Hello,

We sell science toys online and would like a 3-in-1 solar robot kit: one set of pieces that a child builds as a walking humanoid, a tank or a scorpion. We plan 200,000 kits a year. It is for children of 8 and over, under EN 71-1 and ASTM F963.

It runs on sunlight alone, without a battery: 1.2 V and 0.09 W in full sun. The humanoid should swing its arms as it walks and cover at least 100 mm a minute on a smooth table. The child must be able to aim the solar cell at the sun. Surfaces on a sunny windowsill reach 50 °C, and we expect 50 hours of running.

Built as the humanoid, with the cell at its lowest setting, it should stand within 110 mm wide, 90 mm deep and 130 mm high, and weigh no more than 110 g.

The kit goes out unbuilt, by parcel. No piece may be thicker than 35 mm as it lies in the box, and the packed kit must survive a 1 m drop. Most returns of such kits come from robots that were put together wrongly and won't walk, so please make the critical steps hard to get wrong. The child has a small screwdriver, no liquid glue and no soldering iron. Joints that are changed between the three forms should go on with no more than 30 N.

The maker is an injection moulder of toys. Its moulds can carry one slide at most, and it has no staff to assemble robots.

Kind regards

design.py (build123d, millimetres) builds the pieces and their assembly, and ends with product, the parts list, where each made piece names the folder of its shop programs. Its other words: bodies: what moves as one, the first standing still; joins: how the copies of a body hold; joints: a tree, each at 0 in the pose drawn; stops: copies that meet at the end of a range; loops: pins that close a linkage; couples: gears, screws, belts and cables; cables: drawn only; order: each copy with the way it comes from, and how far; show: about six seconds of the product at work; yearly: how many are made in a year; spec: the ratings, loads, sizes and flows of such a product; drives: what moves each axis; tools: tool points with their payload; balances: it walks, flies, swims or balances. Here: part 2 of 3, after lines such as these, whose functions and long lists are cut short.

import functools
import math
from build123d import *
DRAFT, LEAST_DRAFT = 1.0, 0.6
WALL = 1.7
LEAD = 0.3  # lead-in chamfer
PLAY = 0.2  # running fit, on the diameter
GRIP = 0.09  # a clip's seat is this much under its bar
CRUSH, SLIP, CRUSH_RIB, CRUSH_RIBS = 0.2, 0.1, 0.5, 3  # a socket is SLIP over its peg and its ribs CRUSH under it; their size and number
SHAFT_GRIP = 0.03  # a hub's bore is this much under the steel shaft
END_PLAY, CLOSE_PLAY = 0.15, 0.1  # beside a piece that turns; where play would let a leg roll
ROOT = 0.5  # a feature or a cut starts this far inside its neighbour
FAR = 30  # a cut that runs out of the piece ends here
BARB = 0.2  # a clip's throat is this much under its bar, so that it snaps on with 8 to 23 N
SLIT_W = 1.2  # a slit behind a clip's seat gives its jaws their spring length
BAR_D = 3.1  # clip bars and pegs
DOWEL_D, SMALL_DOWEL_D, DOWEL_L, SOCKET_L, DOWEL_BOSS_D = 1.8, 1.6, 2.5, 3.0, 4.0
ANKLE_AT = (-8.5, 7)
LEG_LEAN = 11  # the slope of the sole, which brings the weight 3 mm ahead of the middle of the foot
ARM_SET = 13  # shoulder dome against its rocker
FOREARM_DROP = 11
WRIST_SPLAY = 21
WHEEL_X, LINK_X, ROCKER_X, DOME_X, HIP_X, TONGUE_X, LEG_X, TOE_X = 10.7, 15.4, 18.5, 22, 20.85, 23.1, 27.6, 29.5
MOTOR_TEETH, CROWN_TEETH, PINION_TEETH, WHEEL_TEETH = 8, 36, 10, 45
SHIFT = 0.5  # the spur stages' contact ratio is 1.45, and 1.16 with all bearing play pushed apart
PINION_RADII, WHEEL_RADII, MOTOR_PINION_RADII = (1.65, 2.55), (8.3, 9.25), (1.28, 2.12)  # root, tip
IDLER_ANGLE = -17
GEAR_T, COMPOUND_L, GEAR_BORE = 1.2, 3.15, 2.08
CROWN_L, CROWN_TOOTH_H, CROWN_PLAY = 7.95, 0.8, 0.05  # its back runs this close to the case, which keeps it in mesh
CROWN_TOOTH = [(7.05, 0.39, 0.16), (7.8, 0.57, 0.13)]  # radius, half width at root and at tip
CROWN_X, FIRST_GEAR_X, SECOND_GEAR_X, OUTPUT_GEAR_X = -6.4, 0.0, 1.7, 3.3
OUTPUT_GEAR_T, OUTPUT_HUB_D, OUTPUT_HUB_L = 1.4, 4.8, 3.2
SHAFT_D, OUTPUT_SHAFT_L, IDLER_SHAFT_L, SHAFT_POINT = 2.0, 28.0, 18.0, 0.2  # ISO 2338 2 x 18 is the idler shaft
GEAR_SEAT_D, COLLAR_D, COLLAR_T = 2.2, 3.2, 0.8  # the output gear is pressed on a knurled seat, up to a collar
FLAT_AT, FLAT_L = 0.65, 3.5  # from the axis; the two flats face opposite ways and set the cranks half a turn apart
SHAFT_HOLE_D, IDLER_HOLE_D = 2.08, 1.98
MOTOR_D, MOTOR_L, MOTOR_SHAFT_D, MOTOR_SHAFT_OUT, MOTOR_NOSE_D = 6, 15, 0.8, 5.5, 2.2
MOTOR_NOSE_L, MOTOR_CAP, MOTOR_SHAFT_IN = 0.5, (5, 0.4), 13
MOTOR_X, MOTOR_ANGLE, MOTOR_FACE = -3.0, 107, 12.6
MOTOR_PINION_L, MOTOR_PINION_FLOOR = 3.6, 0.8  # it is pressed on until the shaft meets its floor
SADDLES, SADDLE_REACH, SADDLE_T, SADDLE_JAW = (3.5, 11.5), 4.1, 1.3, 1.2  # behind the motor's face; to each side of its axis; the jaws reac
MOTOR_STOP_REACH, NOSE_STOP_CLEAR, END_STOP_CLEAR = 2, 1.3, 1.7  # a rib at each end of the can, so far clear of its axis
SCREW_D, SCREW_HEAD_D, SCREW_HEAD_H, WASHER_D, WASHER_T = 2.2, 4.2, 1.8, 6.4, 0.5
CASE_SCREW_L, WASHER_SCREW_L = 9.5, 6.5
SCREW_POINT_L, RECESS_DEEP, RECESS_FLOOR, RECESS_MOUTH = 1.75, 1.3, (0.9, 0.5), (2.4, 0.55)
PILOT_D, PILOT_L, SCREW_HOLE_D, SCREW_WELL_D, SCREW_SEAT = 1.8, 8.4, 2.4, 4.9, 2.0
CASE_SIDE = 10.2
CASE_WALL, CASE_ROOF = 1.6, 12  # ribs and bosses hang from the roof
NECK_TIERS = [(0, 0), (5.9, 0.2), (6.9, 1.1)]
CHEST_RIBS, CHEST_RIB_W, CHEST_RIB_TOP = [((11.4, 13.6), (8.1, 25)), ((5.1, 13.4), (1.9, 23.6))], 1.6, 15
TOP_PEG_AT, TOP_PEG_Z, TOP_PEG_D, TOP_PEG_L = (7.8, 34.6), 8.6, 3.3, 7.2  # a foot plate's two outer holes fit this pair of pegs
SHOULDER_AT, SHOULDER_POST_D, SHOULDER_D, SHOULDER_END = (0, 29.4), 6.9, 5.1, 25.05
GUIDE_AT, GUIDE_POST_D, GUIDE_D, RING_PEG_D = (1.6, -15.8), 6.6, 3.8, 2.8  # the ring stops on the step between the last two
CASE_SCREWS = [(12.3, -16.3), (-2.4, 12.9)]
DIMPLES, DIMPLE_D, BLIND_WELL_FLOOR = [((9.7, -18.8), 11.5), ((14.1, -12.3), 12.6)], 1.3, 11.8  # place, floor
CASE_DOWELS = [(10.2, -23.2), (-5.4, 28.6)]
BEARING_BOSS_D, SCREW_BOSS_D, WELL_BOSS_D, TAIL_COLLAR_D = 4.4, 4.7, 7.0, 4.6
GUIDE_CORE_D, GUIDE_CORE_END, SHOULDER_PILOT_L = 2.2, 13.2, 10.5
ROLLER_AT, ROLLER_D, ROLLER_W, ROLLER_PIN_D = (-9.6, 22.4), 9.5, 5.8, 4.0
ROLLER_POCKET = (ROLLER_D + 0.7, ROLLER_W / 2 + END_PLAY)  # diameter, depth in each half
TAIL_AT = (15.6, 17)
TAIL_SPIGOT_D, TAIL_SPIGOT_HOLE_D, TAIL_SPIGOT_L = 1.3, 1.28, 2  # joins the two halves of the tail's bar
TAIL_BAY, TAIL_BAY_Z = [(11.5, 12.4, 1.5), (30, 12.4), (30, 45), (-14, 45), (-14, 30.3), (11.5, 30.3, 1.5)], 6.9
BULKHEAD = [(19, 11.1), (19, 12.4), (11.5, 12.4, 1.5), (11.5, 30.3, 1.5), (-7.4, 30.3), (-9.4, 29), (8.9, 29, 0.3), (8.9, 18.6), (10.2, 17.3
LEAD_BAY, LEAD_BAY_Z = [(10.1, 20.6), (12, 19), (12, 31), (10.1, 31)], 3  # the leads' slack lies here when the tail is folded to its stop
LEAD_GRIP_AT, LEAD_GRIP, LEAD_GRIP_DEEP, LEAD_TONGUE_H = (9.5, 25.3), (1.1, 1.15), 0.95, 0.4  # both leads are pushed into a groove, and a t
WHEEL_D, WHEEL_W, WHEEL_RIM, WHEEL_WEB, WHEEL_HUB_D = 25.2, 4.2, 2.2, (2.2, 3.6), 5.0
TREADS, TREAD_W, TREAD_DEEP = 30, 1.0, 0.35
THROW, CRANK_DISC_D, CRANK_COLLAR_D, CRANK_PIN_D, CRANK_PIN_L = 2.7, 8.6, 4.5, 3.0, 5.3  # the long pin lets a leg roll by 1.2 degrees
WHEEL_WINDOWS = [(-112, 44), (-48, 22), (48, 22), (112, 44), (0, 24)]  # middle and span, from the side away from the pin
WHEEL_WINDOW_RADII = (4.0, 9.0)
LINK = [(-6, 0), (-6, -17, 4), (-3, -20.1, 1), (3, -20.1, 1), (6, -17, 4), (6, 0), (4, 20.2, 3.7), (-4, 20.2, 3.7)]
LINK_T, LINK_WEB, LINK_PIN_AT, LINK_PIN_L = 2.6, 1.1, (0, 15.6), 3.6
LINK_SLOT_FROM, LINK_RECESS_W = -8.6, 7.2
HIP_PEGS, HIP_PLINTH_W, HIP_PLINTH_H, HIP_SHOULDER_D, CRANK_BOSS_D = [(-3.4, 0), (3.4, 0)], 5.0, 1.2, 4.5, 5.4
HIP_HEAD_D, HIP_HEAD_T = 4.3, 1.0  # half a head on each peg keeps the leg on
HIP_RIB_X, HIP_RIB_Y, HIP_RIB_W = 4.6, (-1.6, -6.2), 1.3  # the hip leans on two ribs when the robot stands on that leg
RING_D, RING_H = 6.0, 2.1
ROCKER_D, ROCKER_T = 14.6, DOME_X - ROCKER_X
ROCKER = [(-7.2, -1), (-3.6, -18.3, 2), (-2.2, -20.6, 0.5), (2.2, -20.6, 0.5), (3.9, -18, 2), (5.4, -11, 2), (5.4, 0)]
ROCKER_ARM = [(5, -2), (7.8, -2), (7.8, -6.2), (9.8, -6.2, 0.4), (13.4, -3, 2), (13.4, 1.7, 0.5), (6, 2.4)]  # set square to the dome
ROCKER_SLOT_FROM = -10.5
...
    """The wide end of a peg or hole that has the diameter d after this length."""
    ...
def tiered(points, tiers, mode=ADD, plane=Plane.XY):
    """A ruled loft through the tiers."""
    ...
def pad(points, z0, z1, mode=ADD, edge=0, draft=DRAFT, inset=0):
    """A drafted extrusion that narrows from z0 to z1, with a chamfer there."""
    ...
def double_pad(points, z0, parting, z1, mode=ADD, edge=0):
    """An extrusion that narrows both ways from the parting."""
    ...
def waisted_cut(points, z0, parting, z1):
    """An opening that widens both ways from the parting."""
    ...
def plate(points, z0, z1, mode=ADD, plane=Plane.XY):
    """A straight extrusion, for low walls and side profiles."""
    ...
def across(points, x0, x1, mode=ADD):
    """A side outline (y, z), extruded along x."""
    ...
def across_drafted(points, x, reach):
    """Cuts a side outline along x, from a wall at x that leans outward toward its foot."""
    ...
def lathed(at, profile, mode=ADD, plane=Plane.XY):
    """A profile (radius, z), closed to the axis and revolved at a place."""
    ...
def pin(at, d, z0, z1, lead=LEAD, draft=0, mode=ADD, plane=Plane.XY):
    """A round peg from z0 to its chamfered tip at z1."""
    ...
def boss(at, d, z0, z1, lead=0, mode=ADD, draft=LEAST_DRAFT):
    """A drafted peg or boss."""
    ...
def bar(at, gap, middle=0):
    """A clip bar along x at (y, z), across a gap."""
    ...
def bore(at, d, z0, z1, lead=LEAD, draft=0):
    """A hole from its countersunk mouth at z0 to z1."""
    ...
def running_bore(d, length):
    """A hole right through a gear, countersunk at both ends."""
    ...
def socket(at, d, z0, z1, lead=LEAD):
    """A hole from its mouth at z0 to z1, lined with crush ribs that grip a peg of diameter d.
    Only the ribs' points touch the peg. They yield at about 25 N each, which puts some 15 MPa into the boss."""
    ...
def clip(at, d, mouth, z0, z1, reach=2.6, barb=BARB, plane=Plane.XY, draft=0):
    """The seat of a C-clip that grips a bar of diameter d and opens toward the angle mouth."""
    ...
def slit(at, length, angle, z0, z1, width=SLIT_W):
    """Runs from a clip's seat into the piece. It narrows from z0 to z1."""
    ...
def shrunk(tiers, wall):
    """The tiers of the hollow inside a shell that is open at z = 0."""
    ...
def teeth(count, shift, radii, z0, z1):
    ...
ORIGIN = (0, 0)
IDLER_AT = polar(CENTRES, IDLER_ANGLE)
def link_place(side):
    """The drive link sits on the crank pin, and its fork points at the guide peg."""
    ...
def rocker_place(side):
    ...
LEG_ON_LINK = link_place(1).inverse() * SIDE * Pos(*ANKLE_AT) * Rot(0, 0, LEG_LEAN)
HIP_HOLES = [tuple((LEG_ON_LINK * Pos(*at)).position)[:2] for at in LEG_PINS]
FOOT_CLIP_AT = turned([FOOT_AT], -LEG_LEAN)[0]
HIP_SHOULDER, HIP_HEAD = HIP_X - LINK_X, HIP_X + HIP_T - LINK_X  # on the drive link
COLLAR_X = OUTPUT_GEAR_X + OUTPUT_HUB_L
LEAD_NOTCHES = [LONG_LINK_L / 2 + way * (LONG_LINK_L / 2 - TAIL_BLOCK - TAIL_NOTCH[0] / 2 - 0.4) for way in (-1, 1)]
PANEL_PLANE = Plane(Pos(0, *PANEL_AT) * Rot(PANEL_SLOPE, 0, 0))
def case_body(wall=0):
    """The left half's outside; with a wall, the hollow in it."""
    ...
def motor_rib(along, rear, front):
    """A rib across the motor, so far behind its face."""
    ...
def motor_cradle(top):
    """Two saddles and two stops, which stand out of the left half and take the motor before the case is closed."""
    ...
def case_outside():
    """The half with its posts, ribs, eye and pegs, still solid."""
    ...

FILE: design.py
@functools.cache
def case_half(side):
    """A case half as if it were the left one: 1 takes the drive and the screws' heads, -1 their threads."""
    output_end = END_PLAY + (COLLAR_X + COLLAR_T if side > 0 else -FIRST_GEAR_X)
    idler_end = SECOND_GEAR_X + COMPOUND_L + END_PLAY if side > 0 else CROWN_PLAY - CROWN_X
    screw_boss = WELL_BOSS_D if side > 0 else SCREW_BOSS_D
    with BuildPart() as fittings:  # what stands inside the hollow
        pad(BULKHEAD, 0, CASE_ROOF, draft=-LEAST_DRAFT, inset=0.05)
        boss(ROLLER_AT, ROLLER_PIN_D + 0.25, CASE_ROOF, 0)
        boss(TAIL_AT, TAIL_COLLAR_D + 0.1, CASE_ROOF, TAIL_GATE)
        for at in CASE_DOWELS:
            boss(at, DOWEL_BOSS_D + PLAY, CASE_ROOF, 0, draft=DRAFT)
        boss(CASE_SCREWS[0], screw_boss, CASE_ROOF, 0)
        pad(slot(CASE_SCREWS[1], polar(screw_boss, 180, CASE_SCREWS[1]), screw_boss), CASE_ROOF, 0, draft=LEAST_DRAFT)  # tied to the neck's wall
        for at, end in ((ORIGIN, output_end), (IDLER_AT, idler_end)):
            boss(at, BEARING_BOSS_D, CASE_SIDE - ROOT, end, draft=DRAFT)
        if side > 0:
            add(motor_cradle(CASE_ROOF))
            pad(motor_rib(SADDLES[0], SADDLE_REACH + 1, -MOTOR_D / 2), 0, CASE_ROOF, draft=-LEAST_DRAFT, inset=-0.1)  # ties the first saddle to the bulkhead
        else:
            for along in SADDLES:  # these ribs keep the motor in its saddles
                pad(motor_rib(along, MOTOR_STOP_REACH, MOTOR_STOP_REACH), MOTOR_D / 2 - MOTOR_X, CASE_ROOF, draft=-LEAST_DRAFT)
    with BuildPart() as hollow:
        add(case_body(CASE_WALL))
        boss(GUIDE_AT, GUIDE_CORE_D, 0, GUIDE_CORE_END, draft=DRAFT)
        add(fittings.part, mode=CUT)
    with BuildPart() as half:
        add(case_outside())
        if side < 0:
            boss(CASE_SCREWS[1], SCREW_BOSS_D, NECK_TIERS[1][0], CASE_SIDE - PLAY, LEAD)  # covers the neck screw's tip
            boss(CASE_SCREWS[0], SCREW_WELL_D, CHEST_RIB_TOP, BLIND_WELL_FLOOR, mode=CUT)
        add(hollow.part, mode=CUT)
        pad(TAIL_BAY, -ROOT, TAIL_BAY_Z, CUT, draft=LEAST_DRAFT)
        boss(TAIL_AT, TAIL_COLLAR_D, TAIL_BAY_Z + 1, TAIL_GATE, LEAD)
        boss(TAIL_AT, drafted(BAR_D, ROOT + END_PLAY), TAIL_GATE + ROOT, 0)
        pad(LEAD_BAY, -ROOT, LEAD_BAY_Z, CUT)
        if side > 0:
            add(motor_cradle(ROOT))
            bore(TAIL_AT, TAIL_SPIGOT_HOLE_D, 0, TAIL_SPIGOT_L + PLAY, 0.15)
            plate(centred((2 * LEAD_GRIP[0], LEAD_GRIP[1]), at=LEAD_GRIP_AT), -ROOT, LEAD_GRIP_DEEP, CUT)
        else:
            pin(TAIL_AT, TAIL_SPIGOT_D, 0, -TAIL_SPIGOT_L, 0.2)
            plate(centred((LEAD_GRIP[0], LEAD_GRIP[1] - CLOSE_PLAY), at=LEAD_GRIP_AT), -LEAD_TONGUE_H, 0)
        pin(ROLLER_AT, ROLLER_POCKET[0], -ROOT, ROLLER_POCKET[1], 0, mode=CUT)
        boss(ROLLER_AT, ROLLER_PIN_D, ROLLER_POCKET[1] + ROOT, 0)
        bore(SHOULDER_AT, PILOT_D, SHOULDER_END, SHOULDER_END - SHOULDER_PILOT_L, draft=LEAST_DRAFT)
        bore(ORIGIN, drafted(SHAFT_HOLE_D, CASE_SIDE - output_end), output_end, CASE_SIDE + PLAY, draft=LEAST_DRAFT)
        bore(IDLER_AT, IDLER_HOLE_D, idler_end, IDLER_SHAFT_L / 2 + (0 if side > 0 else PLAY))
        for at in CASE_SCREWS:
            if side > 0:
                boss(at, SCREW_WELL_D, CHEST_RIB_TOP, SCREW_SEAT, mode=CUT)
                bore(at, SCREW_HOLE_D, 0, SCREW_SEAT, 0)
            else:
                bore(at, PILOT_D, 0, PILOT_L, draft=LEAST_DRAFT)
        for at in CASE_DOWELS:
            if side > 0:
                socket(at, DOWEL_D, 0, SOCKET_L)
            else:
                pin(at, DOWEL_D, 0, -DOWEL_L)
    return half.part


def other_hand(part, plane=Plane.XY):
    with BuildPart() as twin:
        add(part)
        mirror(about=plane, mode=Mode.REPLACE)
    return twin.part


def make_left_case():
    return case_half(1)


def make_right_case():
    return other_hand(case_half(-1))


def make_roller():
    with BuildPart() as roller:
        Cylinder(ROLLER_D / 2, ROLLER_W)
        fillet(roller.edges().filter_by(GeomType.CIRCLE), 0.6)
        for way in (1, -1):
            bore(ORIGIN, ROLLER_PIN_D + PLAY, way * ROLLER_W / 2, 0)
    return roller.part


# ---- Drive
def make_motor():
    with BuildPart() as can:
        with Locations((0, 0, MOTOR_L / 2)):
            Cylinder(MOTOR_D / 2, MOTOR_L)
        fillet(can.edges().group_by(Axis.Z)[0], 0.4)
        pin(ORIGIN, MOTOR_NOSE_D, 0, -MOTOR_NOSE_L, 0.1)
        bore(ORIGIN, MOTOR_CAP[0], MOTOR_L, MOTOR_L - MOTOR_CAP[1], 0)
        bore(ORIGIN, MOTOR_SHAFT_D + 0.06, -MOTOR_NOSE_L, MOTOR_SHAFT_IN, 0)
    return can.part


def make_motor_shaft():
    with BuildPart() as shaft:
        pin(ORIGIN, MOTOR_SHAFT_D, MOTOR_SHAFT_IN - 0.05, -MOTOR_SHAFT_OUT, 0.1)
    return shaft.part


def make_motor_pinion():
    with BuildPart() as pinion:
        teeth(MOTOR_TEETH, SHIFT, MOTOR_PINION_RADII, 0, MOTOR_PINION_L)
        socket(ORIGIN, MOTOR_SHAFT_D, MOTOR_PINION_L, MOTOR_PINION_FLOOR, 0.2)
    return pinion.part


def make_crown_gear():
    with BuildPart() as gear:
        pin(ORIGIN, 2 * CROWN_TOOTH[1][0] + 0.1, 0, GEAR_T, 0)
        flanks = [Plane.YZ * section([(-root, GEAR_T), (root, GEAR_T), (tip, GEAR_T + CROWN_TOOTH_H), (-tip, GEAR_T + CROWN_TOOTH_H)], r - 0.03) for r, root, tip in CROWN_TOOTH]
        tooth = loft(flanks, ruled=True, mode=Mode.PRIVATE)
        with PolarLocations(0, CROWN_TEETH, MOTOR_ANGLE - IDLER_ANGLE):
            add(tooth)
        teeth(PINION_TEETH, SHIFT, PINION_RADII, GEAR_T, CROWN_L)
        running_bore(GEAR_BORE, CROWN_L)
    return gear.part


def make_compound_gear():
    with BuildPart() as gear:
        teeth(WHEEL_TEETH, -SHIFT, WHEEL_RADII, 0, GEAR_T)
        teeth(PINION_TEETH, SHIFT, PINION_RADII, GEAR_T, COMPOUND_L)
        running_bore(GEAR_BORE, COMPOUND_L)
    return gear.part


def make_output_gear():
    with BuildPart() as gear:
        teeth(WHEEL_TEETH, -SHIFT, WHEEL_RADII, 0, OUTPUT_GEAR_T)
        pin(ORIGIN, OUTPUT_HUB_D, OUTPUT_GEAR_T, OUTPUT_HUB_L)
        bore(ORIGIN, GEAR_SEAT_D - SHAFT_GRIP, OUTPUT_HUB_L, 0)
    return gear.part


def output_shaft_profile():
    r, end, seat, collar = SHAFT_D / 2, OUTPUT_SHAFT_L / 2, GEAR_SEAT_D / 2, COLLAR_D / 2
    return [(r - SHAFT_POINT, -end), (r, SHAFT_POINT - end), (r, OUTPUT_GEAR_X), (seat, OUTPUT_GEAR_X + LEAD), (seat, COLLAR_X),
            (collar, COLLAR_X), (collar, COLLAR_X + COLLAR_T), (r, COLLAR_X + COLLAR_T), (r, end - SHAFT_POINT), (r - SHAFT_POINT, end)]


def make_output_shaft():
    """The flat of its left end faces +y, that of its right end -y. The knurl on the gear's seat is not drawn."""
    with BuildPart() as shaft:
        lathed(ORIGIN, output_shaft_profile())
        for way in (1, -1):
            plate(oblong(-SHAFT_D, SHAFT_D, way * FLAT_AT, way * SHAFT_D), way * (OUTPUT_SHAFT_L / 2 - FLAT_L), way * FAR, CUT)
    return shaft.part


def make_idler_shaft():
    with BuildPart() as shaft:
        with Locations((0, 0, IDLER_SHAFT_L / 2)):
            Cylinder(SHAFT_D / 2, IDLER_SHAFT_L)
        chamfer(shaft.edges().filter_by(GeomType.CIRCLE), SHAFT_POINT)
    return shaft.part


def screw(length, washer):
    with BuildPart() as body:
        lathed(ORIGIN, [(0.2, -length), (SCREW_D / 2, SCREW_POINT_L - length), (SCREW_D / 2, 0), (SCREW_HEAD_D / 2, 0), (SCREW_HEAD_D / 2, SCREW_HEAD_H + washer, 1)])
        if washer:
            pin(ORIGIN, WASHER_D, 0, washer, 0.15)
        top = washer + SCREW_HEAD_H
        for angle in (0, 90):
            tiered(None, [(top - RECESS_DEEP, 0, turned(centred(RECESS_FLOOR), angle)), (top, 0, turned(centred(RECESS_MOUTH), angle))], CUT)
    return body.part


def make_case_screw():
    return screw(CASE_SCREW_L, 0)


def make_washer_screw():
    return screw(WASHER_SCREW_L, WASHER_T)


def wheel_window(middle, span):
    inner, outer = WHEEL_WINDOW_RADII
    left, right = middle - span / 2, middle + span / 2
    crown = outer / math.cos(math.radians(span / 4))
    return [(*polar(inner, left), LEAD), (*polar(outer, left), LEAD), (*polar(crown, middle), inner), (*polar(outer, right), LEAD), (*polar(inner, right), LEAD)]


def make_wheel():
    """The crank pin and the flat of the bore lie on +y. The shaft's end stops on the bore's floor."""
    rim, crank, hub_end = WHEEL_D / 2, (0, THROW), CASE_SIDE + PLAY - WHEEL_X
    collar, floor = LINK_X - WHEEL_X - CLOSE_PLAY, OUTPUT_SHAFT_L / 2 - WHEEL_X
    with BuildPart() as wheel:
        lathed(ORIGIN, [(rim - 0.4, 0), (rim, 0.4), (rim, WHEEL_W - 0.5), (rim - 0.5, WHEEL_W)])
        with BuildSketch():
            with PolarLocations(rim, TREADS, 90):
                Rectangle(2 * TREAD_DEEP, TREAD_W)
        extrude(amount=WHEEL_W, mode=CUT)
        bore(ORIGIN, WHEEL_D - 2 * WHEEL_RIM, 0, WHEEL_WEB[0])
        bore(ORIGIN, WHEEL_D - 2 * WHEEL_RIM, WHEEL_W, WHEEL_WEB[1])
        for middle, span in WHEEL_WINDOWS:
            plate(wheel_window(middle - 90, span), 0, WHEEL_W, CUT)
        pin(crank, CRANK_DISC_D, WHEEL_WEB[0], WHEEL_W)
        pin(crank, CRANK_COLLAR_D, WHEEL_W, collar, 0)
        boss(crank, CRANK_PIN_D, collar, LINK_X - WHEEL_X + CRANK_PIN_L, LEAD)
        pin(ORIGIN, WHEEL_HUB_D, WHEEL_WEB[0], hub_end)
        bore(ORIGIN, SHAFT_D - SHAFT_GRIP, hub_end, floor)
        tiered(oblong(-SHAFT_D / 2 - LEAD, SHAFT_D / 2 + LEAD, FLAT_AT - SHAFT_GRIP / 2, SHAFT_D), [(hub_end + LEAD, LEAD), (hub_end + 2 * LEAD, 0), (floor, 0)])
    return wheel.part


def fork(start, width):
    """A slot that is open toward -y."""
    return slot((0, start), (0, -FAR), width)


def make_drive_link():
    plinth, r = LINK_T + HIP_PLINTH_H, HIP_HEAD_D / 2
    with BuildPart() as link:
        tiered(LINK, [(0, 0), (LINK_T - 0.4, 0), (LINK_T, 0.4)])
        plate(fork(LINK_SLOT_FROM, GUIDE_D + PLAY), 0, LINK_T, CUT)
        plate(fork(LINK_SLOT_FROM, LINK_RECESS_W), LINK_WEB, LINK_T, CUT)
        boss(LINK_PIN_AT, BAR_D, LINK_T - 1, LINK_T + LINK_PIN_L, LEAD)
        pad(slot(*HIP_PEGS, HIP_PLINTH_W), LINK_T - 1, plinth, edge=0.15)
        boss(ORIGIN, CRANK_BOSS_D, LINK_T - ROOT, HIP_SHOULDER)
        for x, y in HIP_PEGS:
            boss((x, y), HIP_SHOULDER_D, plinth, HIP_SHOULDER)
            pin((x, y), BAR_D, HIP_SHOULDER, HIP_HEAD + HIP_HEAD_T, 0)
            plate([(x - r, y), (x - r, y - r, r), (x + r, y - r, r), (x + r, y)], HIP_HEAD, HIP_HEAD + HIP_HEAD_T)
        for way in (1, -1):
            pad(slot(*[(way * HIP_RIB_X, y) for y in HIP_RIB_Y], HIP_RIB_W), LINK_T - ROOT, HIP_SHOULDER)
        bore(ORIGIN, CRANK_PIN_D + CLOSE_PLAY, 0, HIP_SHOULDER, draft=LEAST_DRAFT)
    return link.part


def make_ring():
    with BuildPart() as ring:
        pin(ORIGIN, RING_D, 0, RING_H)
        socket(ORIGIN, RING_PEG_D, 0, RING_H, 0.15)
    return ring.part


@functools.cache
def make_left_rocker():
    """Its arm has a notch below for the upper arm's peg, and a clip above for the dome's pin."""
    peg = (ARM_SLOT_X, ARM_BAR_Y + ARM_PEG_Y)
    catch = turned([DOME_PIN_AT], ARM_SET + TANK_TURN)[0]
    with BuildPart() as rocker:
        with BuildSketch():
            Circle(ROCKER_D / 2)
            add(section(ROCKER))
            add(section(turned(ROCKER_ARM, ARM_SET)))
            add(section(fork(ROCKER_SLOT_FROM, BAR_D + PLAY)), mode=CUT)
            add(section(turned(slot(peg, (peg[0], -FAR), BAR_D + END_PLAY), ARM_SET)), mode=CUT)
        extrude(amount=ROCKER_T)
        clip(catch, DOME_PIN_D, bearing(ORIGIN, catch) + CATCH_MOUTH, 0, ROCKER_T, reach=CATCH_REACH, barb=CATCH_BARB)
        bore(ORIGIN, SHOULDER_D + PLAY, 0, ROCKER_T)
    return rocker.part


def make_right_rocker():
    return other_hand(make_left_rocker())


# ---- Arms
def dome_body(wall=0):
    with BuildPart() as body:
        lathed(DOME_AT, [(DOME_D / 2 - wall, -ROOT if wall else DOME_RIM), (DOME_TOP_D / 2 - wall, DOME_H - wall, DOME_EDGE - wall * 0.7), (DOME_TOP_D / 5, DOME_H + DOME_CROWN - wall, DOME_CROWN_R), (0, DOME_H + DOME_CROWN - wall)])
        pad(SCREW_BAY, DOME_OVER, DOME_PLATE_T if not wall else -1, CUT, inset=-0.2 - wall * 0.7)
    return body.part


def arm_slot(wall=0):
    return oblong(ARM_SLOT_X - ARM_SLOT_W / 2 - wall, ARM_SLOT_X + ARM_SLOT_W / 2 + wall, -10, ARM_SLOT_TOP + wall)


@functools.cache
def make_left_dome():
    with BuildPart() as hollow:
        add(dome_body(WALL))
        pad(arm_slot(ARM_SLOT_WALL), DOME_OVER, -1, CUT, draft=LEAST_DRAFT)
        boss(DOME_PIN_AT, DOME_PIN_D + 1.4, DOME_OVER, -1, mode=CUT)
        pin(ORIGIN, DOME_HUB_D, -1, DOME_OVER, 0, mode=CUT)
    with BuildPart() as dome:
        add(dome_body())
        pin(ORIGIN, DOME_PLATE_D, 0, DOME_PLATE_T, 0.5)
        double_pad(SPIKE, 0, DOME_RIM, SPIKE_T, edge=0.4)
        double_pad(SPIKE_TIP, 0, DOME_RIM, SPIKE_TIP_T, edge=0.4)
        plate(DOME_PIN_WEB, 0, DOME_RIM)
        add(hollow.part, mode=CUT)
        waisted_cut(arm_slot(), -1, ARM_BAR_Z, DOME_OVER)
        bar((ARM_BAR_Y, ARM_BAR_Z), ARM_SLOT_W, ARM_SLOT_X)
        pin(DOME_PIN_AT, DOME_PIN_D, DOME_RIM + ROOT, DOME_RIM - DOME_PIN_L)
        bore(ORIGIN, SHOULDER_D + PLAY, 0, DOME_PLATE_T)
    return dome.part


def make_right_dome():
    return other_hand(make_left_dome())


def make_upper_arm():
    half = UPPER_ARM_T / 2
    with BuildPart() as arm:
        tiered(UPPER_ARM, [(-half, LEAD), (LEAD - half, 0), (half - LEAD, 0), (half, LEAD)])
        clip(ORIGIN, BAR_D, 90, -half, half)
        for way in (1, -1):
            slit(ORIGIN, UPPER_ARM_SLIT_L, -90, way * half, 0)
            plate(UPPER_ARM_RECESS, way * (half - UPPER_ARM_RECESS_DEEP), way * half, CUT)
        plate(slot((ELBOW_MID, UPPER_ARM_SLOT[0]), (ELBOW_MID, UPPER_ARM_SLOT[1]), UPPER_ARM_SLOT_W), -half, half, CUT)
        pin((ARM_PEG_Y, 0), BAR_D, UPPER_ARM[3][0] + ROOT, ARM_PEG_END, plane=Plane.YZ)
        for end in ELBOW_PIN_ENDS:
            pin((-UPPER_ARM_L, 0), ELBOW_PIN_D, ELBOW_MID, ELBOW_MID + end, plane=Plane.YZ)
        pin((-UPPER_ARM_L - ELBOW_RIB_AT, 0), ELBOW_RIB_D, ELBOW_MID - ELBOW_GAP, ELBOW_MID + ELBOW_PIN_ENDS[1], plane=Plane.YZ)  # on the parting
    return arm.part


def forearm_box(wall=0):
    return oblong(wall - FOREARM_W / 2, FOREARM_W / 2 - wall, FOREARM_BOX[0] + wall, FOREARM_BOX[1] - wall, 0.6)


def forearm_bridge():
    """From the box to the elbow's hub."""
    return oblong(-FOREARM_WAIST, FOREARM_WAIST, FOREARM_BOX[1] - 2, 0)


def make_forearm():
    with BuildPart() as arm:
        pad(forearm_box(), 0, FOREARM_OUT, edge=FOREARM_EDGE)
        plate(centred((2 * FOREARM_WAIST, FOREARM_NECK[0]), at=(0, FOREARM_BOX[0])), 0, FOREARM_NECK[1])
        pad(forearm_bridge(), ELBOW_GAP, FOREARM_OUT - 0.1, edge=FOREARM_EDGE)
        double_pad(FOREARM_NOSE, -FOREARM_IN, WRIST_Z, FOREARM_OUT, edge=FOREARM_EDGE)
        across(FOREARM_SIDE, -ELBOW_D, ELBOW_D, KEEP)
        lathed(ORIGIN, [(ELBOW_D / 2, ELBOW_GAP), (ELBOW_D / 2 - 0.1, FOREARM_OUT + 0.1, 1)])
        pad(forearm_box(FOREARM_WALL), -ROOT, FOREARM_HOLLOW_H, CUT)
        boss((0, FOREARM_DOWEL_Y), DOWEL_BOSS_D, FOREARM_HOLLOW_H + ROOT, 0)
        socket((0, FOREARM_DOWEL_Y), DOWEL_D, 0, SOCKET_L)
        waisted_cut(oblong(-WRIST_SLOT_W / 2, WRIST_SLOT_W / 2, -FAR, WRIST_SLOT_END), -FOREARM_IN - 1, WRIST_Z, FOREARM_OUT)
        bar((WRIST_Y, WRIST_Z), WRIST_SLOT_W)
        bore(ORIGIN, ELBOW_PIN_D + PLAY, ELBOW_GAP, ELBOW_PIN_ENDS[0] + LEAD)
        for y0, y1, floor in FOREARM_GROOVES:
            plate(slot((0, y0), (0, y1), FOREARM_GROOVE_W), floor, FAR, CUT)
    return arm.part


def make_cheek():
    """The forearm's inner side; z runs inward."""
    with BuildPart() as cheek:
        pad(forearm_box(), 0, FOREARM_IN - 0.1, edge=0.6)
        pad(forearm_bridge(), ELBOW_GAP, FOREARM_IN - 0.2, edge=0.6)
        pin(ORIGIN, ELBOW_D - 0.4, ELBOW_GAP, FOREARM_IN, 0.6)
        pad(forearm_box(FOREARM_WALL), -ROOT, CHEEK_HOLLOW_H, CUT)
        boss((0, FOREARM_DOWEL_Y), DOWEL_D + 1.2, CHEEK_HOLLOW_H + ROOT, 0)
        pin((0, FOREARM_DOWEL_Y), DOWEL_D, 0, -DOWEL_L)
        bore(ORIGIN, ELBOW_PIN_D - GRIP, ELBOW_GAP, FOREARM_IN)
        for angle in (-FOREARM_DROP, 180 + FOREARM_DROP):  # a notch for the right arm and one for the left
            bore(polar(ELBOW_RIB_AT, angle), ELBOW_RIB_D + CLOSE_PLAY, ELBOW_GAP, FOREARM_IN, 0)
        plate(CHEEK_POCKET, ELBOW_GAP, FOREARM_IN, CUT)
        slit((0, CHEEK_SLIT_END), FAR, 90, FOREARM_IN, ELBOW_GAP)
    return cheek.part

@functools.cache
def make_left_hand():
    top, blade = HAND_SIDE[-1][1], HAND_BLADE_T / 2
    with BuildPart() as hand:
        double_pad(HAND, -top, 0, top, edge=0.8)
        across(HAND_SIDE, -FAR, FAR, KEEP)
        for way in (1, -1):
            pad(oblong(0, FAR, KNUCKLE_Y - KNUCKLE_W / 2, KNUCKLE_Y + KNUCKLE_W / 2), way * (top + 0.1), way * (top - KNUCKLE_DEEP), CUT, draft=10)
        pad(HAND_HOLLOW, -top - 0.1, HAND_HOLLOW_TOP, CUT)
        plate(HAND_STEP, HAND_STEP_Z, top, CUT)
        plate(HAND_SPUR, -HAND_SPUR_T / 2, HAND_SPUR_T / 2)
        plate(HAND_BLADE, -blade, blade)
        for y in (0, -HAND_CLIP_PITCH):
            clip((0, y), BAR_D, 180, -blade, blade)
        for y in (HAND_CLIP_PITCH / 2, 0, -HAND_CLIP_PITCH / 2, -HAND_CLIP_PITCH):
            plate(slot((HAND_SLIT_END, y), (-FAR, y), SLIT_W), -blade, blade, CUT)
        double_pad(FIST, -FIST_H, 0, FIST_H, edge=0.4)
        r = HAND_RIB_D / 2
        lathed((0, HAND_RIB_X), [(0.2, HAND_RIB_Y[0] - r), (r, HAND_RIB_Y[0], 1.5), (r, HAND_RIB_Y[1] - r, 3), (0.2, HAND_RIB_Y[1] + 2 * r)], plane=Plane.ZX)
        pin((0, CAP_AT[0]), CAP_PEG_D, CAP_AT[1] - 1, CAP_AT[1] + CAP_PEG_L, plane=Plane.ZX)
    return hand.part


def make_right_hand():
    return other_hand(make_left_hand(), Plane.YZ)


def make_cap():
    with BuildPart() as cap:
        lathed(ORIGIN, [(CAP_D / 2, 0), (CAP_D / 2 - taper(CAP_L), CAP_L, CAP_D / 2 - 0.4)])
        socket(ORIGIN, CAP_PEG_D, 0, CAP_PEG_L + PLAY)
    return cap.part


# ---- Legs
@functools.cache
def leg_body(outer, wall=0):
    """The outer or inner shell's outside, rising along +z from the seam; with a wall, the hollow in it."""
    ankle = ANKLE_OUT if outer else ANKLE_IN
    with BuildPart() as body:
        tiered(LEG_BOX, shrunk(LEG_OUTER_TIERS if outer else LEG_INNER_TIERS, wall))
        pad(ANKLE, -ROOT * bool(wall), ankle - wall * 1.4, edge=0.5 * (not wall), inset=wall + 0.03)
    return body.part


def leg_shell(outer):
    top = LEG_OUT if outer else LEG_IN
    ankle = ANKLE_OUT if outer else ANKLE_IN
    barb = BARB if outer else GRIP  # the outer shell's clips catch; the inner one's only grip
    prongs = turned(oblong(-FOOT_CLIP_W / 2, FOOT_CLIP_W / 2, -FOOT_CLIP_L, SOLE_Y - FOOT_AT[1] + 1), -LEG_LEAN, FOOT_CLIP_AT)
    with BuildPart() as hollow:
        add(leg_body(outer, WALL))
        for at in [LEG_DOWEL_AT] + LEG_PINS * outer:
            boss(at, DOWEL_BOSS_D, top, 0, mode=CUT)
        if outer:
            boss(LEG_SOCKET_AT, LEG_SOCKET_D, top, LEG_SOCKET_FOOT, mode=CUT)
        else:
            pad(centred(COVER_POCKET, at=COVER_AT), top, COVER_POCKET_Z - COVER_POCKET_WALL, CUT, inset=-COVER_POCKET_WALL)
    with BuildPart() as shell:
        add(leg_body(outer))
        pad(KNEE, 0, KNEE_OUT if outer else KNEE_IN, edge=0.7)
        pad(FLANGE, 0, FLANGE_Z, edge=FLANGE_EDGE)
        plate(prongs, 0, FOOT_CLIP_Z)
        if outer:
            tiered(BAND, BAND_TIERS)
            boss(LEG_SOCKET_AT, LEG_SOCKET_D, top - 1.5, LEG_SOCKET_END, LEAD)
        else:
            pad(BAND, 0, BAND_IN, edge=LEAD)
        add(hollow.part, mode=CUT)
        pad(KNEE_HOLLOW, -ROOT, KNEE_OUT - WALL, CUT)
        plate(SHIN_RECESS, 0, SHIN_RECESS_Z, CUT)
        clip(FOOT_CLIP_AT, BAR_D, -90 - LEG_LEAN, 0, FOOT_CLIP_Z, reach=FOOT_CLIP_L - 0.1, barb=barb)
        slit(FOOT_CLIP_AT, FOOT_SLIT_L, 90 - LEG_LEAN, 0, FOOT_CLIP_Z, FOOT_SLIT_W)
        clip(CLAW_AT, BAR_D, CLAW_MOUTH, 0, FLANGE_Z, barb=barb)
        slit(CLAW_AT, *CLAW_SLIT, FLANGE_Z, 0)
        bore(ORIGIN, TOE_PIN_D - GRIP, ankle, ankle - TOE_PIN_L - 0.1, 0.2)
        way_in = turned(oblong((GRIP - TOE_PIN_D) / 2, (TOE_PIN_D - GRIP) / 2, -4, 0), -LEG_LEAN)  # the toe's pins slide up here, the outer one over a barb
        plate(way_in, ankle - TOE_PIN_L + (TOE_BARB if outer else -0.1), ankle, CUT)
    return shell.part


@functools.cache
def make_left_outer_shell():
    tongue = TONGUE_X + TONGUE_T - LEG_X
    tab = turned(oblong(FOOT_TAB_X - FOOT_TAB_T / 2, FOOT_TAB_X + FOOT_TAB_T / 2, SOLE_Y - FOOT_AT[1] - FOOT_TAB_L - 1, SOLE_Y - FOOT_AT[1] + 1), -LEG_LEAN, FOOT_CLIP_AT)
    with BuildPart() as shell:
        add(leg_shell(True))
        plate(tab, 0, FOOT_CLIP_Z)
        for a, b in VENTS:
            pad(slot(a, b, VENT_W), LEG_OUT + 0.1, FLANGE_Z + 0.8, CUT)
        socket(LEG_SOCKET_AT, BAR_D + SLIP, LEG_SOCKET_END, LEG_SOCKET_FLOOR)
        socket(LEG_DOWEL_AT, DOWEL_D, 0, SOCKET_L)
        for at in LEG_PINS:  # these bosses reach past the seam and clamp the hip's tongue
            boss(at, DOWEL_BOSS_D - 2 * taper(LEG_OUT, LEAST_DRAFT), 0, tongue)
            socket(at, DOWEL_D, tongue, tongue + SOCKET_L)
    return shell.part


def make_right_outer_shell():
    return other_hand(make_left_outer_shell())


def barb_window(along):
    """Under a cover clip. The core rises through it and forms the barbs' undersides."""
    return centred((COVER_CLIP[0] + CLOSE_PLAY, COVER_BAR_D - GRIP), at=(COVER_AT[0] + along, COVER_AT[1]))


@functools.cache
def make_right_inner_shell():
    floor, collar_d = LEG_X - TONGUE_X, COVER_COLLAR[0]
    with BuildPart() as shell:
        add(leg_shell(False))
        pad(HIP_SLOT, -ROOT, floor, CUT)
        for outline in [slot(a, b, GROOVE_W) for a, b in GROOVES] + [slot(*KNEE_GROOVE, KNEE_GROOVE_W)]:
            plate(outline, LEG_IN - GROOVE_DEEP, LEG_IN, CUT)
        for at in LEG_PINS:
            pin(at, LEG_PIN_D, floor + ROOT, floor - TONGUE_T + CLOSE_PLAY)
            pin(at, DOWEL_D, floor, floor - TONGUE_T - DOWEL_L)
        pin(LEG_DOWEL_AT, DOWEL_D, 0, -DOWEL_L)
        plate(centred(COVER_POCKET, LEAD, COVER_AT), COVER_POCKET_Z, LEG_IN, CUT)
        plate(centred((COVER_COLLAR[1], COVER_COLLAR[1]), at=COVER_AT), COVER_POCKET_Z, COVER_AXIS_Z - collar_d / 2)  # the cover's collar rests here
        for along in COVER_CLIPS:
            middle, half = COVER_AT[0] + along, COVER_CLIP[0] / 2 + 0.1
            pad(centred(COVER_CLIP, at=(middle, COVER_AT[1])), COVER_POCKET_Z, COVER_AXIS_Z + COVER_CLIP_H, edge=0.15, draft=LEAST_DRAFT)
            clip((COVER_AT[1], COVER_AXIS_Z), COVER_BAR_D, 90, middle - half, middle + half, reach=COVER_CLIP_H + 0.2, barb=COVER_BARB, plane=Plane.YZ)
            pad(barb_window(along), COVER_AXIS_Z, 0, CUT, draft=-LEAST_DRAFT)
    return shell.part


def make_left_inner_shell():
    return other_hand(make_right_inner_shell())


@functools.cache
def make_right_cover():
    """z = 0 is the plane of its hinge bar."""
    half = COVER_T / 2
    window = oblong(COVER_AT[0] - COVER_WINDOW_W / 2, COVER_AT[0] + COVER_WINDOW_W / 2, -FAR, COVER_WINDOW_TOP)
    with BuildPart() as cover:
        tiered(COVER, [(-half, -1), (half, -1)])
        tiered(COVER, [(half - COVER_RIM_H, COVER_RIM_W + COVER_RIM_H), (half, COVER_RIM_W)], CUT)
        pad(slot(*COVER_PAD, COVER_PAD_W), 0, half, edge=LEAD)
        tiered(COVER, [(-half, LEAD), (LEAD - half, 0), (half - COVER_RIM_H, 0), (half, COVER_RIM_H)], KEEP)
        for at, *sides in COVER_SLOTS:
            plate(half_slot(at, COVER_SLOT_ANGLE, *sides, COVER_SLOT_W), -half, half, CUT)
        plate(window, -half, half, CUT)
        pin((COVER_AT[1], 0), COVER_BAR_D, window[0][0], window[1][0], 0, plane=Plane.YZ)
        pin((COVER_AT[1], 0), COVER_COLLAR[0], COVER_AT[0] - COVER_COLLAR[1] / 2, COVER_AT[0] + COVER_COLLAR[1] / 2, 0, plane=Plane.YZ)
    return cover.part


def make_left_cover():
    return other_hand(make_right_cover())


@functools.cache
def make_left_hip():
    """It clips on the drive link's pegs from below, between their shoulders and their heads."""
    low = TONGUE_X - HIP_X
    with BuildPart() as hip:
        double_pad(HIP, 0, HIP_PARTING, HIP_T, edge=0.2)
        across([(HIP_LAND_Y, 0), (HIP_LAND_Y + HIP_RAMP_L, CLOSE_PLAY), (FAR, CLOSE_PLAY), (FAR, 0)], -FAR, FAR, CUT)
        plate(TONGUE, low, low + TONGUE_T)
        for at in HIP_PEGS:
            clip(at, BAR_D, 90, 0, HIP_T, reach=HIP[0][1])
        for x in (HIP_PEGS[0][0], 0, HIP_PEGS[1][0]):
            for face in (0, HIP_T):
                slit((x, -HIP_SLIT_DEEP), FAR, 90, face, HIP_PARTING, HIP_SLIT_W)
        for at in HIP_HOLES:
            socket(at, LEG_PIN_D, low, low + TONGUE_T)
    return hip.part


def make_right_hip():
    return other_hand(make_left_hip())


def toe_body(wall=0):
    tiers = []
    for z, half, waist, front, nose in TOE_TIERS:
        plan = both_sides([(half, 4), (half, waist, 10), (front, nose, front + 0.8)])
        tiers.append((z - wall * (1 if z > 0 else 0.5), wall, plan))
    with BuildPart() as body:
        tiered(None, tiers)
    return body.part


def make_toe():
    low, r = TOE_TIERS[0][0], TOE_ARM_R - 0.05
    skirt = [(-FAR, low - 1), (TOE_SKIRT[0], low - 1), (TOE_SKIRT[1], -TOE_ARM_R, 0.5)]
    arms = [(TOE_ARM_R, -TOE_ARM_R, r), (TOE_ARM_R, r, r), (TOE_REAR + 0.4, r), (TOE_REAR, -low), (-FAR, -low)]
    with BuildPart() as toe:
        add(toe_body())
        add(toe_body(TOE_WALL), mode=CUT)
        across(skirt + arms, -FAR, FAR, KEEP)
        plate(oblong(-TOE_GAP, TOE_GAP, TOE_REAR, FAR), low, FAR, CUT)
        plate(slot((0, TOE_REAR), (0, TOE_REAR - TOE_NOTCH_L), TOE_NOTCH_W), r, FAR, CUT)
        for way in (1, -1):
            pin(ORIGIN, TOE_PIN_D, way * (TOE_GAP + ROOT), way * (TOE_GAP - TOE_PIN_L), plane=Plane.YZ)
    return toe.part


def make_claw():
    low, high = (edge(p[1] for p in CLAW_SIDE) + way for edge, way in ((min, -1), (max, 1)))
    with BuildPart() as claw:
        double_pad(oblong(-CLAW_W / 2, CLAW_W / 2, -FAR, FAR), low, 0, high)
        across(CLAW_SIDE, -CLAW_W, CLAW_W, KEEP)
        waisted_cut(oblong(-CLAW_GAP / 2, CLAW_GAP / 2, -FAR, CLAW_WINDOW_END, 0.8), low, 0, high)
        bar(ORIGIN, CLAW_GAP)
    return claw.part


def make_foot_plate():
    bar_y, bar_half, seam_x = FOOT_HALF - FOOT_BAR_W / 2, (FOOT_BAR_W - 0.1) / 2, LEG_X - TOE_X
    over_bar = both_sides([(bar_half - FOOT_BAR_EDGE, 0), (bar_half, -FOOT_BAR_EDGE), (bar_half, FOOT_BAR_H)])
    seat, (sole_half, sole_rise) = ANKLE_AT[1] + SOLE_Y, LEG_INNER_TIERS[1]
    sole = turned(both_sides([(0, 0), (sole_half, sole_rise)]), 0, (seam_x, seat))
    with BuildPart() as foot:
        pad(FOOT + [(x, -y, *radius) for x, y, *radius in reversed(FOOT)], 0, FOOT_T, edge=LEAD)
        for way in (1, -1):
            pad(slot((FOOT_BAR_END + FOOT_BAR_W / 2, way * bar_y), (FOOT_RAMP[-1][0], way * bar_y), 2 * bar_half), 0, FOOT_BAR_H, edge=FOOT_BAR_EDGE)
            # The other foot's bars pass over these tips, and ride up the bevels if they graze
            tiered(None, [(x, 0, turned(over_bar, 0, (way * bar_y, z))) for x, z in ((FOOT_BAR_END, FOOT_BAR_TIP_H), FOOT_RAMP[1])], CUT, Plane.YZ)
        for way in (1, -1):
            plate(FOOT_RAMP, way * bar_y - FOOT_RAMP_W / 2, way * bar_y + FOOT_RAMP_W / 2, plane=Plane.XZ)
            tiered(None, [(z, 0, [(x, way * y) for x, y in plan]) for z, plan in FOOT_HUMP])
            plate(centred((FOOT_CLIP_Z + 2 * PLAY, FOOT_TAB_T + 2 * PLAY), at=(seam_x + FOOT_CLIP_Z / 2, way * FOOT_TAB_X)), FOOT_FLOOR, FOOT_T, CUT)  # takes the leg's tab
        pad(FOOT_SADDLE, FOOT_FLOOR, seat + sole_rise, edge=0.6)  # the leg stands on this saddle
        plate(sole, FOOT_SADDLE[0][1], FOOT_SADDLE[-1][1], CUT, Plane.XZ)  # it follows the shells' draft, so the leg can't roll on its seam
        plate(centred(FOOT_WINDOW, at=(seam_x, 0)), 0, FAR, CUT)
        bar((0, FOOT_BAR_Z), FOOT_WINDOW[0], seam_x)
        bore(FOOT_HOLE_AT, BAR_D, 0, FAR)
        socket(FOOT_SOCKETS[0], TOP_PEG_D, 0, FOOT_T)
        bore(FOOT_SOCKETS[1], TOP_PEG_D + PLAY, 0, FOOT_T, draft=LEAST_DRAFT)  # plain, as ribs in both holes would need some 45 N
    return foot.part


# ---- Tail
def tail_channel(grown=0):
    side = TAIL_H / 2 - TAIL_WALL + grown
    return oblong(TAIL_BLOCK - grown, LONG_LINK_L - TAIL_BLOCK + grown, -side, side, 0.4)


def tail_half(length, doweled):
    """Half a link along +x between two clips; the leads run inside it. The half with the dowels has the barbs."""
    half, high = TAIL_W / 2, TAIL_H / 2
    with BuildPart() as link:
        pad(oblong(-TAIL_OVER, length + TAIL_OVER, -high, high, TAIL_CORNER_R), 0, half, edge=0.4, draft=LEAST_DRAFT)
        if length == LONG_LINK_L:
            pad(tail_channel(), -ROOT, TAIL_CHANNEL_H, CUT)
            plate(slot((TAIL_SLOT_FROM, 0), (length - TAIL_SLOT_FROM, 0), TAIL_SLOT_W), 0, half, CUT)
        else:
            plate(slot((TAIL_RECESS_FROM, 0), (length - TAIL_RECESS_FROM, 0), TAIL_SLOT_W), half - TAIL_RECESS_DEEP, half, CUT)
        for x, mouth in ((0, 180), (length, 0)):
            on_case = x == 0 and length == SHORT_LINK_L  # this seat tapers as the case's stubs do
            clip((x, 0), BAR_D, mouth, 0, half, barb=BARB if doweled else GRIP, draft=LEAST_DRAFT * on_case)
            slit((x, 0), TAIL_SLIT_L, mouth + 180, half, 0, TAIL_SLIT_W)
        for outline in lead_ways(length):
            plate(outline, 0, TAIL_NOTCH[1], CUT)
        for x in (TAIL_DOWEL_AT, length - TAIL_DOWEL_AT):
            if doweled:
                pin((x, 0), SMALL_DOWEL_D, 0, -DOWEL_L)
            else:
                socket((x, 0), SMALL_DOWEL_D, 0, SOCKET_L, 0.2)
    return link.part


def lead_ways(length):
    """Where the leads pass: through two notches in the long link's upper wall, and straight across the short link."""
    if length == LONG_LINK_L:
        return [centred((TAIL_NOTCH[0], 2 * TAIL_WALL), at=(x, (TAIL_WALL - TAIL_H) / 2)) for x in LEAD_NOTCHES]
    waist, mouth = LEAD_WAY[0] / 2, LEAD_WAY[1] / 2
    return [turned(both_sides([(mouth, -TAIL_H / 2), (waist, 0, 4), (mouth, TAIL_H / 2)]), 0, (length / 2, 0))]


def make_short_link_left():
    return tail_half(SHORT_LINK_L, True)


def make_short_link_right():
    return other_hand(tail_half(SHORT_LINK_L, False))


def make_long_link_left():
    return tail_half(LONG_LINK_L, True)


def make_long_link_right():
    return other_hand(tail_half(LONG_LINK_L, False))


def make_coupler():
    """Two bars along x, at y = 0 and COUPLER_L, between two plates."""
    long, high = COUPLER_PLATE[0] / 2, COUPLER_PLATE[1] / 2
    end = [(long - PLAY, -high, COUPLER_CORNER_R), (long, 0), (long - PLAY, high, COUPLER_CORNER_R)]
    with BuildPart() as coupler:
        for way in (1, -1):
            double_pad(centred((COUPLER_T, FAR), at=(way * (TAIL_GATE + COUPLER_T / 2), COUPLER_L / 2)), -high, 0, high)
        across([(y + COUPLER_L / 2, *rest) for y, *rest in both_sides(end)], -FAR, FAR, KEEP)
        for y in (0, COUPLER_L):
            bar((y, 0), 2 * TAIL_GATE)
    return coupler.part


# ---- Tray, rails, panel
def arm_recess(way):
    """Under the end of a tray arm."""
    return oblong(way * (TRAY_ARM_IN - 1), way * (TRAY_SKIRT - TRAY_WALL), TRAY_ARM_HOLLOW[0] - 1, TRAY_END + 1)


def make_tray():
    low, top = min(z for _, z in TRAY_UNDER), TRAY_TOP[0][1]
    front, rear = TRAY_NOSE - 1, TRAY_END + 1
    under = [(front, TRAY_UNDER[0][1]), *TRAY_UNDER[:-1], (rear, TRAY_UNDER[-1][1])]
    upper = [(rear, top), *TRAY_TOP[1:-1], (front, TRAY_TOP[-1][1])]
    ledge = [(RAIL_EDGE[0][0] - END_PLAY, 0), *[(y - END_PLAY * (y < RAIL_EDGE[2][0]), z - 0.1) for y, z in RAIL_EDGE[:-1]], (TRAY_END + LEAD, RAIL_EDGE[-1][1]), (rear, 0)]
    with BuildPart() as ribs:  # two oval ribs carry the foam strips
        for way in (1, -1):
            oval = slot((way * FOAM_X, FOAM_RIB_Y[0]), (way * FOAM_X, FOAM_RIB_Y[1]), FOAM_RIB_W)
            pad(oval, low, top, draft=LEAST_DRAFT)
            pad(oval, top, low, CUT, inset=FOAM_RIB_T, draft=LEAST_DRAFT)
        split(bisect_by=PANEL_PLANE.offset(-FOAM[2]), keep=Keep.BOTTOM)
    with BuildPart() as well:
        pad(oblong(TRAY_WALL - TRAY_SKIRT, TRAY_SKIRT - TRAY_WALL, TRAY_WELL_FROM, 0, 0.8), 0, low, draft=LEAST_DRAFT)
        across(TRAY_WELL, -FAR, FAR, KEEP)
        add(ribs.part, mode=CUT)
    with BuildPart() as tray:
        pad(both_sides(TRAY_PLAN), low - PLAY, 0, draft=LEAST_DRAFT)
        across(under + upper, -FAR, FAR, KEEP)
        for way in (1, -1):
            across_drafted(ledge, way * TRAY_SKIRT, way * FAR)  # the rail's skirt lies on this ledge
        add(well.part, mode=CUT)
        pad(oblong(-TRAY_ARM_IN, TRAY_ARM_IN, TRAY_REAR_WALL, FAR), 0, low, CUT, draft=LEAST_DRAFT, inset=-0.1)
        for way in (1, -1):
            across(TRAY_CHEEK, way * TAIL_GATE, way * (TAIL_GATE + TRAY_CHEEK_T))
            pad(slot((way * RAIL_SLOT_X, RAIL_SLOT[0]), (way * RAIL_SLOT_X, RAIL_SLOT[1]), RAIL_SLOT_W), top, low, CUT, draft=LEAST_DRAFT)
            pad(arm_recess(way), TRAY_UNDER[-1][1] - ROOT, TRAY_RECESS_Z, CUT)
            pad(oblong(way * (TRAY_ARM_IN + TRAY_WALL), way * (TRAY_SKIRT - WALL), *TRAY_ARM_HOLLOW), TRAY_RECESS_Z, top - WALL, CUT)
            plate(centred((HEAD_PIN_END - TRAY_ARM_IN - PLAY, HEAD_PIN_D - PLAY), at=(way * (HEAD_PIN_END + TRAY_ARM_IN + PLAY) / 2, 0)), top - ROOT, -(HEAD_PIN_D + PLAY) / 2)  # under the head's pin
        plate(oblong(-TAIL_GATE, TAIL_GATE, TRAY_GATE_FROM, 0), low - 1, 0, CUT)
        bar(TRAY_BAR_AT, 2 * TAIL_GATE)
    return tray.part


def rail_underside(grown=0):
    top = [(TRAY_END + 0.1 + grown, TRAY_TOP[0][1]), *TRAY_TOP[1:5], (TRAY_NOSE, TRAY_TOP[4][1])]
    return [(TRAY_END + 0.5 + grown, -FAR), *[(y, z + grown) for y, z in top], (TRAY_NOSE, -FAR)]


@functools.cache
def make_left_rail():
    inner = TRAY_HALF - RAIL_SKIRT
    plan = [(RAIL_NARROW, TRAY_NOSE), (TRAY_HALF + 0.1, TRAY_NOSE), (TRAY_HALF + 0.1, FAR), (TRAY_ARM_IN, FAR), (TRAY_ARM_IN, RAIL_TAPER[1]), (RAIL_NARROW, RAIL_TAPER[0])]
    with BuildPart() as rail:
        pad(plan, RAIL_EDGE[1][1] - 1, 0, draft=LEAST_DRAFT)
        tiered(None, RAIL_BLISTER, plane=Plane.YZ)
        across(RAIL_EDGE + RAIL_TOP, 0, FAR, KEEP)
        across_drafted(rail_underside(), inner, -inner)
        across(both_sides([(BUMP_D / 2, BUMP_FOOT), (BUMP_D / 2 - 0.1, BUMP_D / 2, BUMP_D / 2 - 0.15)]), TRAY_ARM_IN + 0.1, BUMP_END)
        across(slot(ORIGIN, (0, -BUMP_D), HEAD_PIN_D - GRIP), 0, HEAD_PIN_END + PLAY, CUT)
        pad(slot((RAIL_SLOT_X, RAIL_SLOT[0]), (RAIL_SLOT_X, RAIL_SLOT[1]), RAIL_SLOT_W - SLIP), TRAY_TOP[0][1], RAIL_TAB_END, edge=LEAD, draft=LEAST_DRAFT)
        for y in (RAIL_SLOT[0] + 1, RAIL_SLOT[1] - 1):
            pad([(RAIL_SLOT_X + a, y + b) for a, b in pointed(RAIL_SLOT_W + CRUSH, RAIL_SLOT_W / 2)], TRAY_TOP[0][1], RAIL_TAB_END + 2 * LEAD, edge=LEAD, draft=LEAST_DRAFT)
    return rail.part


def make_right_rail():
    return other_hand(make_left_rail(), Plane.YZ)


def make_solar_panel():
    with BuildPart() as panel:
        tiered(centred((PANEL_W, PANEL_L), 1), [(0, 0), (PANEL_T - 0.5, 0), (PANEL_T, 0.5)])
        add(make_panel_conductors(), mode=CUT)
    return panel.part


@functools.cache
def make_panel_conductors():
    """Collector lines and their bus bar on the face, and the two solder pads on the back."""
    with BuildPart() as conductors:
        with BuildSketch(Plane.XY.offset(PANEL_T)):  # they lie flush with the clear epoxy, not under it
            with GridLocations(1, CELL[1] / (CELL_LINES - 1), 1, CELL_LINES):
                Rectangle(CELL[0], CELL_LINE_W)
            with Locations((CELL[0] / 2, 0)):
                Rectangle(BUS_W, CELL[1] + CELL_LINE_W)
        extrude(amount=-CONDUCTOR_T)
        for way in (1, -1):
            pin((way * PAD_AT[0], PAD_AT[1]), PAD_D, 0, CONDUCTOR_T, 0)
    return conductors.part


def make_foam_strip():
    with BuildPart() as strip:
        plate(centred(FOAM[:2], FOAM_R), 0, FOAM[2])
    return strip.part


# ---- Head
def ears():
    with BuildPart() as cones:
        lathed(ORIGIN, [(r, -x, *rest) for r, x, *rest in reversed(EAR)] + EAR, plane=Plane.YZ)
    return cones.part


def head_back_body(wall=0):
    seam = (HEAD_SEAM + 1, wall - taper(HEAD_SEAM + 1)) if wall else (HEAD_SEAM, taper(HEAD_SEAM))
    nape, back = (HEAD_NAPE + wall / 2, wall, both_sides(HEAD_NAPE_SECTION)), (HEAD_BACK + wall, wall, both_sides(HEAD_BACK_SECTION))
    with BuildPart() as body:
        tiered(both_sides(HEAD_SECTION), [seam, (0, wall), nape, back])
    return body.part


def make_head_back():
    opening = (BARREL[0] + PLAY, BARREL[1] + PLAY)
    with BuildPart() as hollow:
        add(head_back_body(HEAD_WALL))
        for at in HEAD_DOWELS:
            boss(at, HEAD_DOWEL_BOSS_D, HEAD_BACK, HEAD_SEAM, mode=CUT)
        for way in (1, -1):  # ribs that guide the barrel
            pad(oblong(-GUIDE_RIB_W / 2, GUIDE_RIB_W / 2, BARREL_Y + way * (opening[1] + CRUSH) / 2, way * FAR), HEAD_BACK, HEAD_SEAM, CUT, draft=LEAST_DRAFT)
    with BuildPart() as back:
        add(ears())
        split(bisect_by=Plane.XY.offset(HEAD_SEAM), keep=Keep.BOTTOM)
        add(head_back_body())
        for way in (1, -1):
            pin(ORIGIN, HEAD_PIN_D, way * (EAR[-1][1] - ROOT), way * HEAD_PIN_END, plane=Plane.YZ)
        add(hollow.part, mode=CUT)
        plate(centred(opening, 1.1, (0, BARREL_Y)), HEAD_BACK - 1, HEAD_BACK + HEAD_WALL, CUT)
        for at in HEAD_DOWELS:
            pin(at, SMALL_DOWEL_D, HEAD_SEAM, HEAD_SEAM + DOWEL_L)
    return back.part


def helmet_body(wall=0):
    low = HEAD_SEAM - ROOT * bool(wall)
    with BuildPart() as body:
        crown = HELMET_HOLLOW if wall else HELMET
        tiered(None, [(low if z == HEAD_SEAM else z - wall / 3, wall, both_sides(half)) for z, half in crown])
        tiered(None, [(low if z == HEAD_SEAM else z - wall * (z == JAW[-1][0]), wall, both_sides(half)) for z, half in JAW])
    return body.part

def make_helmet():
    with BuildPart() as hollow:
        add(helmet_body(HEAD_WALL))
        for at in HEAD_DOWELS:
            boss(at, HEAD_DOWEL_BOSS_D, HELMET[2][0], HEAD_SEAM, mode=CUT)
        pad(centred(STOP_RIB), HELMET[2][0], BARREL_HOME, CUT)  # both barrels stop on this rib
    with BuildPart() as visor:
        plate(VISOR, -FAR, FAR, plane=Plane.XZ)
        plate(both_sides(VISOR_FRONT), 0, FAR, KEEP)
    with BuildPart() as helmet:
        add(ears())
        split(bisect_by=Plane.XY.offset(HEAD_SEAM))
        add(helmet_body())
        for plan, (y0, y1) in ((MASK, MASK_Y), (CHIN, CHIN_Y)):
            plate(plan, -y1, -y0, plane=Plane.XZ)
        for way in (1, -1):
            plate([(way * x, y) for x, y in MOUTH_RECESS], MOUTH_RECESS_Z, FAR, CUT)
        add(visor.part)
        across(CREST_RECESS, -CREST_RECESS_W / 2, CREST_RECESS_W / 2, CUT)
        add(hollow.part, mode=CUT)
        for at in HEAD_DOWELS:
            socket(at, SMALL_DOWEL_D, HEAD_SEAM, HEAD_SEAM + SOCKET_L, 0.2)
    return helmet.part


def make_outer_barrel():
    """z runs from its inner end to its mouth."""
    lug, lug_w, lug_l = BARREL_LUG
    with BuildPart() as barrel:
        pad(centred(BARREL, 1), 0, BARREL_L, edge=0.4, draft=BARREL_DRAFT)
        plate(centred((BARREL[0] + 2 * lug, lug_w), 0.3), 0, lug_l)
        plate(centred((BARREL_RIB_W, BARREL[1] + PLAY + GRIP)), 0, BARREL_L - 0.6)  # ribs that rub in the head's opening
        pad(centred(BARREL_BORE, 0.5), 0, BARREL_L - BARREL_LIP, CUT, draft=BARREL_DRAFT)
        plate(centred((MUZZLE[0] + PLAY, MUZZLE[1] + PLAY), 0.5), 1, BARREL_L, CUT)
    return barrel.part


def make_inner_barrel():
    proud, flange_l = MUZZLE_FLANGE
    with BuildPart() as barrel:
        pad(centred(MUZZLE, 0.6), 0, MUZZLE_L, edge=0.4, draft=BARREL_DRAFT)
        plate(centred((MUZZLE[0] + 2 * proud, MUZZLE[1] + 2 * proud), 0.6), 0, flange_l)
        plate(centred((MUZZLE[0] + PLAY + GRIP, BARREL_RIB_W)), 0, MUZZLE_L - 1)  # ribs that rub in the outer barrel's mouth
        pad(centred(MUZZLE_BORE, 0.5), 0, MUZZLE_L - BARREL_LIP, CUT, draft=BARREL_DRAFT)
        pin(MUZZLE_TIP_AT, MUZZLE_TIP[0], MUZZLE_L, MUZZLE_L + MUZZLE_TIP[1])
        bore(MUZZLE_TIP_AT, MUZZLE_TIP_BORE, MUZZLE_L + MUZZLE_TIP[1], MUZZLE_L + 0.6, 0)
    return barrel.part


# ---- Where the pieces stand; side is 1 on the robot's left and -1 on its right
SIDES = (1, -1)


def outward(side, x):
    """For a piece that is the same on both sides: its z points away from the middle."""
    return Rot(0, 90 - 90 * side, 0) * Pos(0, 0, x)


def dome_place(side):
    return rocker_place(side) * Rot(0, 0, ARM_SET)


def arm_clip_place(side):
    return dome_place(side) * Pos(ARM_SLOT_X, ARM_BAR_Y, side * (DOME_X + ARM_BAR_Z))


def elbow_place(side):
    return arm_clip_place(side) * Pos(0, -UPPER_ARM_L, side * ELBOW_MID) * Rot(0, 0, FOREARM_DROP - 90)


def hand_place(side):
    return elbow_place(side) * Pos(0, WRIST_Y, side * WRIST_Z) * Rot(0, -90, 0) * Rot(0, 0, -side * WRIST_SPLAY)


def leg_place(side, x=LEG_X):
    return link_place(side) * LEG_ON_LINK * Pos(0, 0, side * x)
